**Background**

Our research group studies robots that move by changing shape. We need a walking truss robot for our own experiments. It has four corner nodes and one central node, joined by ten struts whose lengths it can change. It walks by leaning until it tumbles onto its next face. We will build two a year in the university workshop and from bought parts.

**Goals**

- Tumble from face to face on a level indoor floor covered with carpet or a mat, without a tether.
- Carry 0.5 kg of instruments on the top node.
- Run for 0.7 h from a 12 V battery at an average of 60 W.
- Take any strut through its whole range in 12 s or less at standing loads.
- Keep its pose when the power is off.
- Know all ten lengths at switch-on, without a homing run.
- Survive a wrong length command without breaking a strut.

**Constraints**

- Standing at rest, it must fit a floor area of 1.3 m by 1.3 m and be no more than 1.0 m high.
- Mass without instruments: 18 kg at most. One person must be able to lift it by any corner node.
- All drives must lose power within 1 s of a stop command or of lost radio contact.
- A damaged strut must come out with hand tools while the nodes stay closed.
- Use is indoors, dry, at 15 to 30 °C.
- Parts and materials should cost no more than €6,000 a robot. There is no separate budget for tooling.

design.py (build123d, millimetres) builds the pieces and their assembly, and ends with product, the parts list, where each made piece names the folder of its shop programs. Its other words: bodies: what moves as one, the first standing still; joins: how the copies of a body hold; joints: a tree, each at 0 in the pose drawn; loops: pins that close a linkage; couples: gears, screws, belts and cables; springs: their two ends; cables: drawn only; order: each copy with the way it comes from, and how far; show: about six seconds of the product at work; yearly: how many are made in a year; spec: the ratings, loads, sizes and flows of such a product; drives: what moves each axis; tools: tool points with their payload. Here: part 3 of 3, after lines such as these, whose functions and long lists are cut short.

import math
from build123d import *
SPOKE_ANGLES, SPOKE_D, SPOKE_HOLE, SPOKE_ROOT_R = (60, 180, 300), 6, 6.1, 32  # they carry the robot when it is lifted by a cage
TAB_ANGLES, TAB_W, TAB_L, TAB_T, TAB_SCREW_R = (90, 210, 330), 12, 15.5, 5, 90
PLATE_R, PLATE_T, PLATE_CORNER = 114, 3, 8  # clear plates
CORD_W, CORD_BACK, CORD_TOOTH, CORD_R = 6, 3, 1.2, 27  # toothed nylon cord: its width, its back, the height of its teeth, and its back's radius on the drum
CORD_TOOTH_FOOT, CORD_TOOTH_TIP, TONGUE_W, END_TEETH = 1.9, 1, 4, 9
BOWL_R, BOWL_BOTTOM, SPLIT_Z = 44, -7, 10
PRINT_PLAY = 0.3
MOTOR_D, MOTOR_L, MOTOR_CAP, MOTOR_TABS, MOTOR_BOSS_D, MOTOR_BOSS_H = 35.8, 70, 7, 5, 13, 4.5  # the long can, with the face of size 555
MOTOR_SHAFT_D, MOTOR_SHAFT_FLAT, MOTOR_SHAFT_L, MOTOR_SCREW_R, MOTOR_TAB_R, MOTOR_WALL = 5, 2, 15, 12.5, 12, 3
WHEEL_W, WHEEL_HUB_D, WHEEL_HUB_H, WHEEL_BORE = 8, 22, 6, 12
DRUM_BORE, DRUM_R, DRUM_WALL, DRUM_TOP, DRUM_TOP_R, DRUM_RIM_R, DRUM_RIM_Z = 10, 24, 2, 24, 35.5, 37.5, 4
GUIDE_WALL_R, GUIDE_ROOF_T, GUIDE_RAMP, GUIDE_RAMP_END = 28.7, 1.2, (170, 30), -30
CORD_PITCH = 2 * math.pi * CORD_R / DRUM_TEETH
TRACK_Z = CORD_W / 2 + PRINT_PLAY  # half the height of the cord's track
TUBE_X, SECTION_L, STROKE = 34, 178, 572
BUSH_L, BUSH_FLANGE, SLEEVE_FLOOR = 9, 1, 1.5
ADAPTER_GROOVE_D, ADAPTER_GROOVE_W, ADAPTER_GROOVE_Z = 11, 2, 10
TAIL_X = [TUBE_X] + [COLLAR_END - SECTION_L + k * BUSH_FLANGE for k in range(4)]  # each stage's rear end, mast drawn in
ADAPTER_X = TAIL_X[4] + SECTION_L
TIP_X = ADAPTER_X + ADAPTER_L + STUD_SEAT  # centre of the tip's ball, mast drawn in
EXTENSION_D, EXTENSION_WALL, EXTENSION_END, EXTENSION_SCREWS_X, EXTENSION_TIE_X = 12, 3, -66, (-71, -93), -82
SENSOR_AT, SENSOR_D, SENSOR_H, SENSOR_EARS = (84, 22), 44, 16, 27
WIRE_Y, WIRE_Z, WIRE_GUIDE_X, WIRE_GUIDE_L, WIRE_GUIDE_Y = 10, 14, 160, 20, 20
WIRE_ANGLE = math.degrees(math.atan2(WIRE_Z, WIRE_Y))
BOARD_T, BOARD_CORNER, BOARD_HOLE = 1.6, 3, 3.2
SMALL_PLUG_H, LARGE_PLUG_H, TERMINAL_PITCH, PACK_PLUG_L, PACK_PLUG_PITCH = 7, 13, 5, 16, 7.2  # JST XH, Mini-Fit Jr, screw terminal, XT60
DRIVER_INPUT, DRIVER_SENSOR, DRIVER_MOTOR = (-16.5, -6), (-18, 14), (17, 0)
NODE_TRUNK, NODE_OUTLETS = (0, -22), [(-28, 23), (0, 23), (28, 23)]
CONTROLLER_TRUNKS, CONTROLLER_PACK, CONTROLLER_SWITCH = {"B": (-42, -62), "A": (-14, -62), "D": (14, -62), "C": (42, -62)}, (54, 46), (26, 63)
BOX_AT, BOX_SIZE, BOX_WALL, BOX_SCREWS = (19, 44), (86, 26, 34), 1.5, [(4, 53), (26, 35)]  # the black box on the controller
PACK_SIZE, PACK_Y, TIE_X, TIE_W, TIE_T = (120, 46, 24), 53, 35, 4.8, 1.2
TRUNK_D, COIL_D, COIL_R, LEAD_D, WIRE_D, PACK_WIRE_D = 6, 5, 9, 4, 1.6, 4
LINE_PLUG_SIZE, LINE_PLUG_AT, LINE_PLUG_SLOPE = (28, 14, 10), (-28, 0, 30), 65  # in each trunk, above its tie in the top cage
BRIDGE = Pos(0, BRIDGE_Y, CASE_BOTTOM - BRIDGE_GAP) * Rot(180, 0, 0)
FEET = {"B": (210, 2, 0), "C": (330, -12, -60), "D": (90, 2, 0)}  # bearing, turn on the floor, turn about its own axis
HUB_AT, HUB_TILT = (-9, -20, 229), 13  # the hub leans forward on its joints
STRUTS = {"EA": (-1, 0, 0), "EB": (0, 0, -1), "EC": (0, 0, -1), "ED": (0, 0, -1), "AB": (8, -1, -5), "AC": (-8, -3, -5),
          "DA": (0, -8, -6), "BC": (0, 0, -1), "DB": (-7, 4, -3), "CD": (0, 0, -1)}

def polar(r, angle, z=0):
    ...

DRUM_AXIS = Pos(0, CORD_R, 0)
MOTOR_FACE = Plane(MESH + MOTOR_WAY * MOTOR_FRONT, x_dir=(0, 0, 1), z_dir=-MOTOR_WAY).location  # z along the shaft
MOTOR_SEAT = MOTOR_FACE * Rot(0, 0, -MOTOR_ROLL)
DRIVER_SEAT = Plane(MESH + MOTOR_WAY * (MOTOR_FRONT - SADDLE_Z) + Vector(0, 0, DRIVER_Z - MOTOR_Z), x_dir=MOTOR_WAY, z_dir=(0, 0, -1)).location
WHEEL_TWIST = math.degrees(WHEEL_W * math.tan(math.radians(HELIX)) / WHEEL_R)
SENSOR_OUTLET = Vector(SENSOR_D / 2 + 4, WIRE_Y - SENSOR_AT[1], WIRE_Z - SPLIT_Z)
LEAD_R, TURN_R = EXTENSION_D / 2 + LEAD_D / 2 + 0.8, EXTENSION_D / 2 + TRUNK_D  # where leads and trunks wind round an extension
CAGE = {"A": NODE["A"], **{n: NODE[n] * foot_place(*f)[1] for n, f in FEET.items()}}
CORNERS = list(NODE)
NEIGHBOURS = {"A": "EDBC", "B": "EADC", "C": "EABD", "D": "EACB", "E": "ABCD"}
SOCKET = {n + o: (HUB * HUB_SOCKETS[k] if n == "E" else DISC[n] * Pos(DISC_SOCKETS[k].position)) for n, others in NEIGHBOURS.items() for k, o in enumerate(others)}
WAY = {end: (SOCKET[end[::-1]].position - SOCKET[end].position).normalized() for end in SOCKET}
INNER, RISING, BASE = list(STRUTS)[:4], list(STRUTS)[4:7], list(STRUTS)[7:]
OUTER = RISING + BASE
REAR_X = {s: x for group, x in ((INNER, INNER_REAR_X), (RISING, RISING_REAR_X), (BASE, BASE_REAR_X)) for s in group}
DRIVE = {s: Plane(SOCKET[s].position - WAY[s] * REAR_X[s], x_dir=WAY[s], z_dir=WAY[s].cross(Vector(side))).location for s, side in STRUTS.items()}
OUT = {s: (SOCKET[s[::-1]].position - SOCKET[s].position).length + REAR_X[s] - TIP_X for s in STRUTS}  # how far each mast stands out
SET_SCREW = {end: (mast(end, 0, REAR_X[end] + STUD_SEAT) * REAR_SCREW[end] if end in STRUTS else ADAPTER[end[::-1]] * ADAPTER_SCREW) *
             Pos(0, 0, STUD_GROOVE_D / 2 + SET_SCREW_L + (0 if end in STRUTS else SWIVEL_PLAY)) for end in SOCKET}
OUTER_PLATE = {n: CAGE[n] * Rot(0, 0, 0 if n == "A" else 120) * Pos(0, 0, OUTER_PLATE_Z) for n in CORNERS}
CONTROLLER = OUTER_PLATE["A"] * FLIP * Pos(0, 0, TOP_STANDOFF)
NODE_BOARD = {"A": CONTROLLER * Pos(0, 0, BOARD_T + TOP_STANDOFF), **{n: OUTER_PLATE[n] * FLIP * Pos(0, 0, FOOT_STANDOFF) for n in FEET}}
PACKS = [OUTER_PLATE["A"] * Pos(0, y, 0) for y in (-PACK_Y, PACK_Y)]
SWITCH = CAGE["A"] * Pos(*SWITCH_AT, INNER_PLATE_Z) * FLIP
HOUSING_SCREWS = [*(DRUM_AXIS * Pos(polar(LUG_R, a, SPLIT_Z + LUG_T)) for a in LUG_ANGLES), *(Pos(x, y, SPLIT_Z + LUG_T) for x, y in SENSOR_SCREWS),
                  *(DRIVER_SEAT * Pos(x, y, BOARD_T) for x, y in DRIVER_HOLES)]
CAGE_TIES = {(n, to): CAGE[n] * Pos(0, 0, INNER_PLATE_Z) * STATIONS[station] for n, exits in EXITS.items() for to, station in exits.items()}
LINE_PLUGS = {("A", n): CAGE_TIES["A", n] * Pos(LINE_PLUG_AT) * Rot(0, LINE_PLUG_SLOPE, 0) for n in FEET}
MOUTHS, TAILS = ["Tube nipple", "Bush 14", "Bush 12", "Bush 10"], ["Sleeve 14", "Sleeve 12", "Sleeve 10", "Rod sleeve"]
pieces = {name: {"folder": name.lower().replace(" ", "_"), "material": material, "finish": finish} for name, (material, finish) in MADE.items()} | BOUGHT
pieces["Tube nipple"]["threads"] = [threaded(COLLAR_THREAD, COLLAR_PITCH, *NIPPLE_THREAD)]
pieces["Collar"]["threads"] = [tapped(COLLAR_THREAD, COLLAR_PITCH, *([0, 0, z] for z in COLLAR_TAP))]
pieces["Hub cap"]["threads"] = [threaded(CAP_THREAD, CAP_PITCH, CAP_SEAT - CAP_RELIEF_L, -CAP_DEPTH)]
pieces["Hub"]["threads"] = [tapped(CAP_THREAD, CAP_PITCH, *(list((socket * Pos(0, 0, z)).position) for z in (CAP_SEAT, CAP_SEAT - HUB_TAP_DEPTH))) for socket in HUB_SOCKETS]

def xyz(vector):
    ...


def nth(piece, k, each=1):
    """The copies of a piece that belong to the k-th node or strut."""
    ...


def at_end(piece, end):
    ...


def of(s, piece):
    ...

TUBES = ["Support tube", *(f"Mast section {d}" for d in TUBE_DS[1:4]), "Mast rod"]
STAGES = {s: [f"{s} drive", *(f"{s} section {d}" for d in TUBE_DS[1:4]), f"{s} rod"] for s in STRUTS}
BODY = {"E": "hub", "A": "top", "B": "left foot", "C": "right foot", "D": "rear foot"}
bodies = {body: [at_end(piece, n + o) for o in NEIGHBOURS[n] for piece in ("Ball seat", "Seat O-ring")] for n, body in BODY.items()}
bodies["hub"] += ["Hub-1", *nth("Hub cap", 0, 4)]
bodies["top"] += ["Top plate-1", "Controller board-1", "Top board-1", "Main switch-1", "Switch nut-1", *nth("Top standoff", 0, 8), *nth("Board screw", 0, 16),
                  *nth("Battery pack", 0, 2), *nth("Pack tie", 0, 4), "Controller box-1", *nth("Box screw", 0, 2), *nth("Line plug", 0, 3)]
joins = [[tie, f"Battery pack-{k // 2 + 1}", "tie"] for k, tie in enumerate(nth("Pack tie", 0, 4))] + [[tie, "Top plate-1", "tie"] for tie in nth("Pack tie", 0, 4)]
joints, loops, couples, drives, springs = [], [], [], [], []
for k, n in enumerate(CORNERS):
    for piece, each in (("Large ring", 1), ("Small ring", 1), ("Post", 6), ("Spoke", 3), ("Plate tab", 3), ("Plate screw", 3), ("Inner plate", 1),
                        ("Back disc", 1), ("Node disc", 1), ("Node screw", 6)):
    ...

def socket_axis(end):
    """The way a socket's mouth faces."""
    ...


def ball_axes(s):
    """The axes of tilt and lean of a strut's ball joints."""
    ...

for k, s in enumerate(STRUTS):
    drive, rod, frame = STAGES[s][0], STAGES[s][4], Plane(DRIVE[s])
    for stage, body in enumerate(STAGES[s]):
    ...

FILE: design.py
# ---- Cables
# Rails:
#   PACK, 12 V, 43 A (ten drives at their limit): two 6 V packs in series, on 4 mm2 leads. Their XT60 plug is the isolator. They are charged in place, at a fused socket.
#   VLOGIC, 12 V, 0.5 A: from PACK through a PTC fuse and the main switch; it feeds the 3.3 V regulator (processor, radio). A diode in it blocks reversed packs.
#   ARMED, 12 V: from VLOGIC, for 0.3 s after each pulse that the processor sends to a watchdog. It charges the drives' capacitors through 4.7 ohms, and feeds the relays' coils.
#   RAIL_1 and RAIL_2, 12 V, 22 A each: from PACK through a 25 A fuse and a 35 A relay, which closes once the capacitors are full.
#     The main switch, a stop by radio, a silent radio or a hung processor drops both relays and cuts all ten drives.
#   Four black trunks (two cores of 0.75 mm2 and two 9 A contacts for each pole, and RS-485) carry them to the top board and the three foot boards.
#     Each has its own fuse: 15 A for three drives (13 A), 10 A for two (8.6 A).
#   +5V, 0.1 A: from a regulator on each of these boards, for its processor and its length sensors.
#   VM, 12 V, 2 A, and 4.3 A at the limit: one for each strut, through a PTC fuse on the board that FEEDS names.
# Each strut's eight-core lead (VM and ground of 0.5 mm2, 0.75 if coiled, on 9 A contacts; two bridge inputs, motor current, +5V, length and the sensor's own ground) ends at its driver,
# an H-bridge. From there a red and a black wire reach the motor, and an orange three-core lead the length sensor. A node board stops a motor that draws
# over 3.5 A for two seconds; the motor's own cut-out backs it up. There are no brakes: the worms hold, and a bridge at rest shorts its motor.

RED, ORANGE, BLACK = "#b8301c plastic", "#d9702a plastic", "black rubber"
FEEDS = {"A": ("AB", "EA", "AC"), "B": ("BC", "EB"), "C": ("CD", "EC"), "D": ("DB", "DA", "ED")}  # the drives on each node's board


def cable(d, finish, points):
    legs = [(b - a).normalized() for (_, a), (_, b) in zip(points, points[1:])]
    ways = [(a + b).normalized() for a, b in zip(legs[:1] + legs, legs + legs[-1:])]
    return {"d": d, "finish": finish, "through": [[body, xyz(point), xyz(way)] for (body, point), way in zip(points, ways)]}


def on(body, place, *points):
    return [(body, (place * Pos(point)).position) for point in points]


def on_drive(s, *points, stage=0):
    return on(STAGES[s][stage], DRIVE[s], *points)


def plug(body, board, at, height):
    """Out of an upright plug."""
    return on(body, board, (*at, BOARD_T + height), (*at, BOARD_T + height + 10))


def tied(body, tie, d, *points):
    """Points (along the cable, above its place in the tie)."""
    return on(body, tie, *((x, 0, PLATE_T + d / 2 + z) for x, z in points))


def out_of_cage(n, to, d, start):
    """Through its tie, and over the edge of the inner plate."""
    way = tied(BODY[n], CAGE_TIES[n, to], d, (-28, 16), (-12, 1), (0, 0), (11, 0.5), (26, -10), (30, -30))
    if (n, to) in LINE_PLUGS:
        return [*start, *on(BODY[n], LINE_PLUGS[n, to], *((x * LINE_PLUG_SIZE[0], 0, 0) for x in (-0.65, -0.5, 0.5, 0.6))), *way[1:]]
    middle = Plane(CAGE[n]).to_local_coords((start[-1][1] + way[0][1]) / 2)
    return [*start, *on(BODY[n], CAGE[n], (middle.X, middle.Y, 34)), *way]


def coil(s, turns, *centres, stages=(0, 0)):
    """A coiled cord along a line in the strut's frame. Its turns are spread over the mast's stages, so that it stretches with them."""
    line, steps = Spline(*centres), 4 * turns
    points = []
    for k in range(steps + 1):
        along = line % (k / steps)
        across = Plane(line @ (k / steps), x_dir=along.cross(Vector(0, 0, 1)), z_dir=along)
        points += on_drive(s, across.from_local_coords(polar(COIL_R, 90 * k)), stage=round(stages[0] + (stages[1] - stages[0]) * k / steps))
    return points


def wound(s, r, xs, angles):
    """Turns round a strut's extension, between two places along it and two angles from its y."""
    steps = math.ceil(max(abs(angles[1] - angles[0]) / 90, abs(xs[1] - xs[0]) / 25))
    return on_drive(s, *((xs[0] + (xs[1] - xs[0]) * k / steps, *tuple(polar(r + 3 * (k in (0, steps)), angles[0] + (angles[1] - angles[0]) * k / steps))[:2]) for k in range(steps + 1)))


OVER_CASE = [*((EXTENSION_TIE_X + x, 0, -LEAD_R) for x in (-8, 0, 8)), (-58, 1, -17), (-40, 4, -34)]
BESIDE_CASE = [(112, -22, -46), (60, -30, -48), (10, -28, -48), (-20, -20, -47), (-28, -4, -45)]
# From the top cage to the foot at the other end of each rising strut
TRUNKS = {
    "B": [*on_drive("AB", (-250, -34, 5)), *coil("AB", 6, (-231, -31, 5), (-182, -20, 0)), *wound("AB", TURN_R, (-165, -116), (180, 1170)),
          *coil("AB", 42, (-84, 12, 28), (-33, 37, 43), (19, 52, 44), (70, 46, 43), (124, 31, 42), (173, 20, 34), stages=(0, 4)), *on_drive("AB", (200, 0, 40), stage=4)],
    "C": [*wound("AC", TURN_R, (-310, -252), (135, 1080)), *coil("AC", 4, (-235, 20, 0), (-172, 23, 0)), *wound("AC", TURN_R, (-150, -116), (0, 450)),
          *coil("AC", 38, (-60, -12, 28), (-20, -17, 40), (29, -20, 42), (101, -30, 38), (150, -28, 20), (172, -30, -5), stages=(0, 4)),
          *on_drive("AC", (182, -34, -35), stage=4)],
    "D": [*coil("DA", 38, (165, -8, 69), (65, 5, 64), (-30, 12, 50), (-72, 30, 26), stages=(4, 0)), *wound("DA", TURN_R, (-120, -330), (60, 900))],
}
# From the cage that feeds a drive to its driver. Those of AB and AC have a bight under the top cage's plate, as slack for the ball's whole swing
DRIVE_LEADS = {
    "AB": [*on_drive("AB", (-324, -43, -48), (-338, -33, -35), (-358, -32, -33), (-376, -22, -19)), *wound("AB", LEAD_R, (-358, -110), (210, 270)), *on_drive("AB", *OVER_CASE)],
    "AC": [*on_drive("AC", (-360, -35, 58), (-376, -18, 27)), *wound("AC", LEAD_R, (-358, -180), (130, 90)), *wound("AC", LEAD_R, (-150, -110), (90, -90)), *on_drive("AC", *OVER_CASE)],
    "DA": [*wound("DA", LEAD_R, (-310, -110), (240, 990)), *on_drive("DA", *OVER_CASE)],
    **{s: [*wound(s, LEAD_R, (-360, -110), (start, 1350)), *on_drive(s, *OVER_CASE)] for s, start in zip(BASE, (0, 70, 0))},
    "EA": [*coil("EA", 25, (292, 27, -24), (150, 16, -36), stages=(4, 0)), *on_drive("EA", *BESIDE_CASE)],
    "EB": [*coil("EB", 21, (260, 10, -22), (171, 50, -25), (90, 71, -47), (32, 63, -57), stages=(4, 0)), *on_drive("EB", (0, 50, -50), (-24, 34, -46), (-28, 14, -44))],
    "EC": [*coil("EC", 29, (280, -58, -25), (201, -41, -25), (108, -37, -27), (26, -37, -30), (-30, -36, -30), stages=(4, 0)), *on_drive("EC", (-40, -22, -42), (-32, -2, -44))],
    "ED": [*coil("ED", 22, (290, 10, -32), (140, 0, -45), stages=(4, 0)), *on_drive("ED", *BESIDE_CASE)],
}

cables = []
for n, leads in FEEDS.items():
    trunk_from = plug("top", CONTROLLER, CONTROLLER_TRUNKS[n], LARGE_PLUG_H)
    trunk_to = plug(BODY[n], NODE_BOARD[n], NODE_TRUNK, LARGE_PLUG_H)
    if n == "A":
        way = trunk_from + on("top", CAGE["A"], (-10, 45, 28)) + trunk_to[::-1]
    else:
        way = out_of_cage("A", n, TRUNK_D, trunk_from) + TRUNKS[n] + out_of_cage(n, "A", TRUNK_D, trunk_to)[::-1]
    cables.append(cable(TRUNK_D, BLACK, way))
    for s, outlet in zip(leads, NODE_OUTLETS):
        d, drive = COIL_D if s in INNER else LEAD_D, STAGES[s][0]
        way = out_of_cage(n, s, d, plug(BODY[n], NODE_BOARD[n], outlet, LARGE_PLUG_H)) + DRIVE_LEADS[s] + tied(drive, DRIVE[s] * BRIDGE, d, (-12, 0), (0, 0), (10, 0.5))
        way += on_drive(s, (23, 7, -54), (28, 9, -74), (43, 14, -85)) + plug(drive, DRIVE[s] * DRIVER_SEAT, DRIVER_INPUT, LARGE_PLUG_H)[::-1]
        cables.append(cable(d, BLACK if s in INNER else RED, way))

SLACK_R = DRUM_TOP_R - DRUM_WALL - CORD_BACK / 2 - PRINT_PLAY

for s in STRUTS:
    drive, board = STAGES[s][0], DRIVE[s] * DRIVER_SEAT
    stored = round((STROKE - OUT[s] - CORD_R * math.radians(GUIDE_RAMP[0] - GUIDE_RAMP[1])) / SLACK_R * 4 / math.pi)
    slack = on(f"{s} drum", DRIVE[s] * DRUM_AXIS, *(polar(SLACK_R, GUIDE_RAMP[1] - 45 * k, 2 * TRACK_Z + 0.65 * (k - 1)) for k in range(stored, 0, -1)))
    track = on(drive, DRIVE[s] * DRUM_AXIS, *(polar(CORD_R, a, z) for a, z in ((30, 6.6), (65, 5.3), (100, 3.3), (135, 1.3), (170, 0), (195, 0), (220, 0), (245, 0))))
    end = OUT[s] + TAIL_X[4] - SLEEVE_FLOOR - END_TEETH * CORD_PITCH
    inside = [point for stage in range(5) for point in on_drive(s, (end * stage / 4, 0, 0), stage=stage)]
    cables.append(cable(CORD_BACK, "white plastic", slack + track + inside))
    cables.append(cable(0.5, "stainless steel", on(drive, DRIVE[s] * Pos(*SENSOR_AT, SPLIT_Z), SENSOR_OUTLET) + on_drive(
        s, *((x, WIRE_Y, WIRE_Z) for x in (WIRE_GUIDE_X - 5, WIRE_GUIDE_X, WIRE_GUIDE_X + WIRE_GUIDE_L))) + on_drive(
        s, *((ADAPTER_X + OUT[s] + ADAPTER_GROOVE_Z - x, *tuple(polar(r, WIRE_ANGLE))[:2]) for x, r in ((5, 10), (0, 8), (0, ADAPTER_GROOVE_D / 2))), stage=4)))  # the sensor's draw wire
    cables.append(cable(2, ORANGE, plug(drive, board, DRIVER_SENSOR, SMALL_PLUG_H) + on_drive(
        s, (66, -22, -62), (70, -36, -30), (78, -36, 5), (SENSOR_AT[0], -10, SPLIT_Z + 8), (SENSOR_AT[0], SENSOR_AT[1] - SENSOR_D / 2, SPLIT_Z + 8))))
    for side, finish in ((-1, RED), (1, BLACK)):
        terminal = [(DRIVER_MOTOR[0] + x, DRIVER_MOTOR[1] + side * TERMINAL_PITCH / 2, BOARD_T + 4) for x in (4, 32)]
        tab = [(0, side * MOTOR_TAB_R, -MOTOR_L - MOTOR_TABS - z) for z in (10, 0)]
        cables.append(cable(WIRE_D, finish, on(drive, board, *terminal) + on(drive, DRIVE[s] * MOTOR_SEAT, *tab)))

PACK_END, PACK_MIDDLE = PACK_SIZE[0] / 2, -PACK_SIZE[2] / 2
pack_lead = lambda pack, y: on("top", PACKS[pack], *((PACK_END + x, y, PACK_MIDDLE) for x in (0, 6, 16)))
pack_terminal = lambda side: on("top", CONTROLLER, *((CONTROLLER_PACK[0] + x, CONTROLLER_PACK[1] + side * PACK_PLUG_PITCH / 2, BOARD_T + 4) for x in (PACK_PLUG_L + 12, PACK_PLUG_L)))
cables += [cable(PACK_WIRE_D, RED, pack_lead(0, 2) + pack_terminal(-1)), cable(PACK_WIRE_D, RED, pack_lead(0, 12) + pack_lead(1, -12)[::-1]),
           cable(PACK_WIRE_D, BLACK, pack_lead(1, -4) + on("top", PACKS[0], (PACK_END + 28, PACK_Y, -24)) + pack_terminal(1))]
for x, pin in ((0, -1.25), (4.6, 1.25)):
    at = (CONTROLLER_SWITCH[0] + pin, CONTROLLER_SWITCH[1])
    cables.append(cable(WIRE_D, RED, plug("top", CONTROLLER, at, SMALL_PLUG_H) + on("top", CONTROLLER, (*at, BOX_SIZE[2] + 6)) + on(
        "top", SWITCH, (x, 0, -PLATE_T - 27), (x, 0, -PLATE_T - 15))))


# ---- Order of assembly

def put(names, way, travel, **more):
    return {"put": [names] if isinstance(names, str) else names, "from": xyz(way), "travel": travel, **more}


def first(*names):
    return {"put": list(names)}


def group(name, *steps):
    return {"group": name, "steps": list(steps)}


def stud_in(end, back):
    """A stud goes in upright from the back of its socket, and is then tipped toward its strut."""
    upright = -back
    return put(at_end("Ball stud", end), back, 50, turn={"at": xyz(SOCKET[end].position), "axis": xyz(WAY[end].cross(upright).normalized()),
                                                         "angle": round(WAY[end].get_angle(upright), 2)})


def lock(end):
    return put(at_end("Stud screw", end), Plane(SET_SCREW[end]).z_dir, 8)


def strut_steps(s):
    k, frame = list(STRUTS).index(s), Plane(DRIVE[s])
    x, z, shaft = frame.x_dir, frame.z_dir, Plane(DRIVE[s] * MOTOR_FACE).z_dir
    screws, discs = nth("Housing screw", k, len(HOUSING_SCREWS)), nth("Clutch disc", k, 2)
    near, far = zip(nth("Bearing inner ring", k, 2), nth("Bearing outer ring", k, 2))
    steps = [group(f"{s} motor", first(of(s, "Motor"), of(s, "Motor shaft")), put(of(s, "Pilot ring"), shaft, 20)),
             group(f"{s} worm", first(of(s, "Worm")), put(list(near), -shaft, 10), put(list(far), shaft, 10)),
             group(f"{s} spindle", first(of(s, "Spindle")), put(of(s, "Worm wheel"), z, 65))]
    fittings = {0: [put(of(s, "Tube nipple"), x, 15), put(of(s, "Wire guide"), frame.y_dir + z, 15)],
                1: [put(of(s, "Collar"), x, round(30 + OUT[s] / 4))], 4: [put(of(s, "Toothed cord"), -x, 25), put(of(s, "Cord pin"), z, 12)]}
    nesting = [first(f"@{s} stage 1")]
    for stage, piece in enumerate(TUBES):
        steps.append(group(f"{s} stage {stage}", first(of(s, piece)), *([put(of(s, TAILS[stage - 1]), -x, 30)] if stage else []), *fittings.get(stage, [])))
        if stage > 1:
            nesting += [put(of(s, MOUTHS[stage - 1]), x, 15), put(f"@{s} stage {stage}", -x, round(200 + OUT[s]))]
    steps.append(group(f"{s} mast", *nesting, put(of(s, "Tip adapter"), x, 15), put(of(s, "Tip pin"), z, 15)))
    rear = [put(of(s, "End plate"), -x, 20), put(nth("End plate screw", k, 2), -x, 20)] if s in INNER else []
    steps.append(group(f"{s} strut", first(of(s, "Housing")), put(f"@{s} worm", -shaft, 150), put(f"@{s} motor", -shaft, 150), put(nth("Motor screw", k, 2), shaft, 80),
                       put(f"@{s} spindle", z, 60, lead=round(360 / WHEEL_TWIST * WHEEL_W), at=xyz((DRIVE[s] * DRUM_AXIS).position)),
                       *(put(copy, z, 55) for copy in (of(s, "Cord guide"), discs[0], of(s, "Drum"), discs[1], of(s, "Clutch spring"), of(s, "Clutch washer"),
                                                       of(s, "Clutch nut"), of(s, "Cover"), screws[:3])),
                       put(f"@{s} stage 0", x, 90), put(f"@{s} mast", x, 200),
                       put(of(s, "Length sensor"), z, 20), put(screws[3:5], z, 30), put(of(s, "Driver board"), -z, 20), put(screws[5:], -z, 20), *rear))
    return steps


def node_steps(n):
    k, cage = CORNERS.index(n), Plane(CAGE[n])
    z, ends = cage.z_dir, [n + o for o in NEIGHBOURS[n]]
    outward = lambda angle: cage.from_local_coords(polar(1, angle)) - cage.origin
    steps = [group(f"{n} cage", first(f"Back disc-{k + 1}"), *(put(spoke, outward(angle), 30) for spoke, angle in zip(nth("Spoke", k, 3), SPOKE_ANGLES)),
                   put(f"Large ring-{k + 1}", z, 10), put(nth("Post", k, 6), z, 10), put(f"Small ring-{k + 1}", z, 10),
                   *(put(tab, -outward(angle), 10) for tab, angle in zip(nth("Plate tab", k, 3), TAB_ANGLES)))]
    if n in FEET:
        screws = nth("Board screw", k + 1, 8)
        steps.append(group(f"{n} electrics", first(f"Foot plate-{k}"), put(nth("Foot standoff", k - 1, 4), -z, 10), put(screws[1::2], z, 12),
                           put(f"Foot board-{k}", -z, 10), put(screws[::2], -z, 12)))
    else:
        screws, standoffs = nth("Board screw", 0, 16), nth("Top standoff", 0, 8)
        steps += [group("A controller", first("Controller board-1"), put("Controller box-1", -z, 10), put(nth("Box screw", 0, 2), z, 12),
                        put(standoffs[4:], -z, 10), put(screws[9::2], z, 12)),
                  group("A electrics", first("Top plate-1"), put(nth("Battery pack", 0, 2), -z, 10), {"put": nth("Pack tie", 0, 4), "in_place": "tied"},
                        put(standoffs[:4], -z, 30), put(screws[1:8:2], z, 12), put("@A controller", -z, 10), put(screws[:8:2], -z, 40), put("Top board-1", -z, 10),
                        put(screws[8::2], -z, 12))]
    steps.append(group(f"{n} node", first(f"Node disc-{k + 1}"), *(stud_in(end, z) for end in ends), put([at_end("Ball seat", end) for end in ends], z, 15),
                       put([at_end("Seat O-ring", end) for end in ends], z, 15), put(f"Inner plate-{k + 1}", z, 10),
                       *([put("Main switch-1", z, 25), put("Switch nut-1", -z, 20)] if n == "A" else []), put(f"@{n} cage", z, 30), put(nth("Node screw", k, 6), z, 150),
                       put(f"@{n} electrics", z, 100), put(nth("Plate screw", k, 3), z, 12)))
    return steps


order = [step for s in STRUTS for step in strut_steps(s)] + [step for n in CORNERS for step in node_steps(n)] + [first("Hub-1")]
for s in INNER:
    axis = socket_axis(s)
    order += [group(f"{s} cap", first(of(s, "Hub cap")), stud_in(s, -axis)),
              *(put(copy, axis, 20) for copy in (at_end("Seat O-ring", s), at_end("Ball seat", s), f"@{s} cap"))]
order += [step for s in INNER for step in (put(f"@{s} strut", WAY[s], 60), lock(s))]
order += [step for s in INNER for step in (put(f"@{s[1]} node", WAY[s], 60), lock(s[::-1]))]
EXTENSION_WAYS = {"AB": 180, "AC": 180, "DA": 180, "BC": 205, "DB": 90, "CD": 205}  # the free side of each outer strut, from its y
# An outer strut is pushed on the stud at its tip, and its extension on the other; the bracket then joins the two.
for k, s in enumerate(OUTER):
    frame = Plane(DRIVE[s])
    away = (SOCKET[s].position + SOCKET[s[::-1]].position) / 2 - Vector(HUB_AT)
    away = (away - frame.x_dir * away.dot(frame.x_dir)).normalized()
    aside = frame.y_dir.rotate(Axis((0, 0, 0), frame.x_dir), EXTENSION_WAYS[s])
    order += [{"put": [f"@{s} strut"], "path": [xyz(-frame.x_dir * 160), xyz(away * 300)]},
              {"put": [next(copy for copy in bodies[f"{s} drive"] if "extension-" in copy)],
               "path": [xyz(move) for move in (frame.x_dir * 11, aside * 38, frame.x_dir * 140, aside * 250)]},
              put(f"Bracket-{k + 1}", -frame.y_dir, 80), put(nth("Bracket screw", k, 2), -frame.x_dir, 18), put(nth("Extension screw", k, 2), -frame.y_dir, 22),
              lock(s), lock(s[::-1])]
order.append({"put": nth("Cable tie", 0, len(STRUTS) + len(CAGE_TIES)) + nth("Bracket tie", 0, len(OUTER)), "in_place": "tied"})
order.append({"put": nth("Line plug", 0, 3), "in_place": "threaded"})  # they come on their trunks


# ---- Show

# The robot spreads its front feet, brings the hub close behind their line and reaches over them, until its centre of mass nears the cages' front edges:
# a little further, it tumbles. Each node's shift from the hub, and its turn about x and z. The cages have no drives: their struts drag them round, by the friction of
# the balls, and in the end by the studs of AB and AC, which come to lie on their flares.
TIPPING = {"A": ((0, -690, 120), 52, -6), "B": ((-260, 119, 8), 0, -31), "C": ((260, 119, 10), 0, 33), "D": ((0, -65, 12), 0, 0), "E": ((0, 0, 0), 0, 0)}
SHOW_STEPS = 6
ON_FLOOR = ["EC root.lean", "ED root.tilt", "ED root.lean", "EB tip.lean", "EC tip.lean"]  # the angles that the floor sets


def node_move(n, share):
    shift, nod, turn = TIPPING[n]
    middle = SOCKET[n + NEIGHBOURS[n][0]].position
    return Pos(middle + Vector(shift) * share) * Rot(nod * share, 0, turn * share) * Pos(-middle)


def pose(share):
    """The ten lengths on the way there. The truss has one strut more than it needs, so they are always set together."""
    moved = {n: node_move(n, share) for n in TIPPING}
    ball = {end: (moved[end[0]] * SOCKET[end]).position for end in SOCKET}
    move = {s: (ball[s[::-1]] - ball[s]).length + REAR_X[s] - TIP_X - OUT[s] for s in STRUTS}
    for s in INNER:
        frame = Plane((0, 0, 0), x_dir=ball_axes(s)[0], z_dir=WAY[s])
        way = frame.to_local_coords((ball[s[::-1]] - ball[s]).normalized())
        root = (math.degrees(math.atan2(-way.Y, way.Z)), math.degrees(math.asin(way.X)), 0)
        tip = ((frame.location * Rot(*root)).inverse() * moved[s[1]] * frame.location).orientation
        move |= {f"{s} {end}.{word}": angle for end, angles in (("root", root), ("tip", tip)) for word, angle in zip(("tilt", "lean"), angles)}
    return {"move": {joint: round(move[joint], 2) for joint in [*STRUTS, *ON_FLOOR]}, "seconds": 1.4, "steady": True}


show = [pose(k / SHOW_STEPS) for k in range(1, SHOW_STEPS + 1)]

product = {
    "name": "Tetrahedral walker robot",
    "yearly": 2,
    "pieces": pieces,
    "bodies": bodies,
    "joins": joins,
    "joints": joints,
    "loops": loops,
    "couples": couples,
    "springs": springs,
    "drives": drives,
    "tools": [{"on": "Top plate-1", "at": xyz((OUTER_PLATE["A"] * Pos(0, 0, PLATE_T)).position), "payload_kg": 0.5}],
    "cables": cables,
    "order": order,
    "show": show,
    "spec": {"grams": 13000, "volts": 12, "watts": 60, "run_hours": 0.7},
}
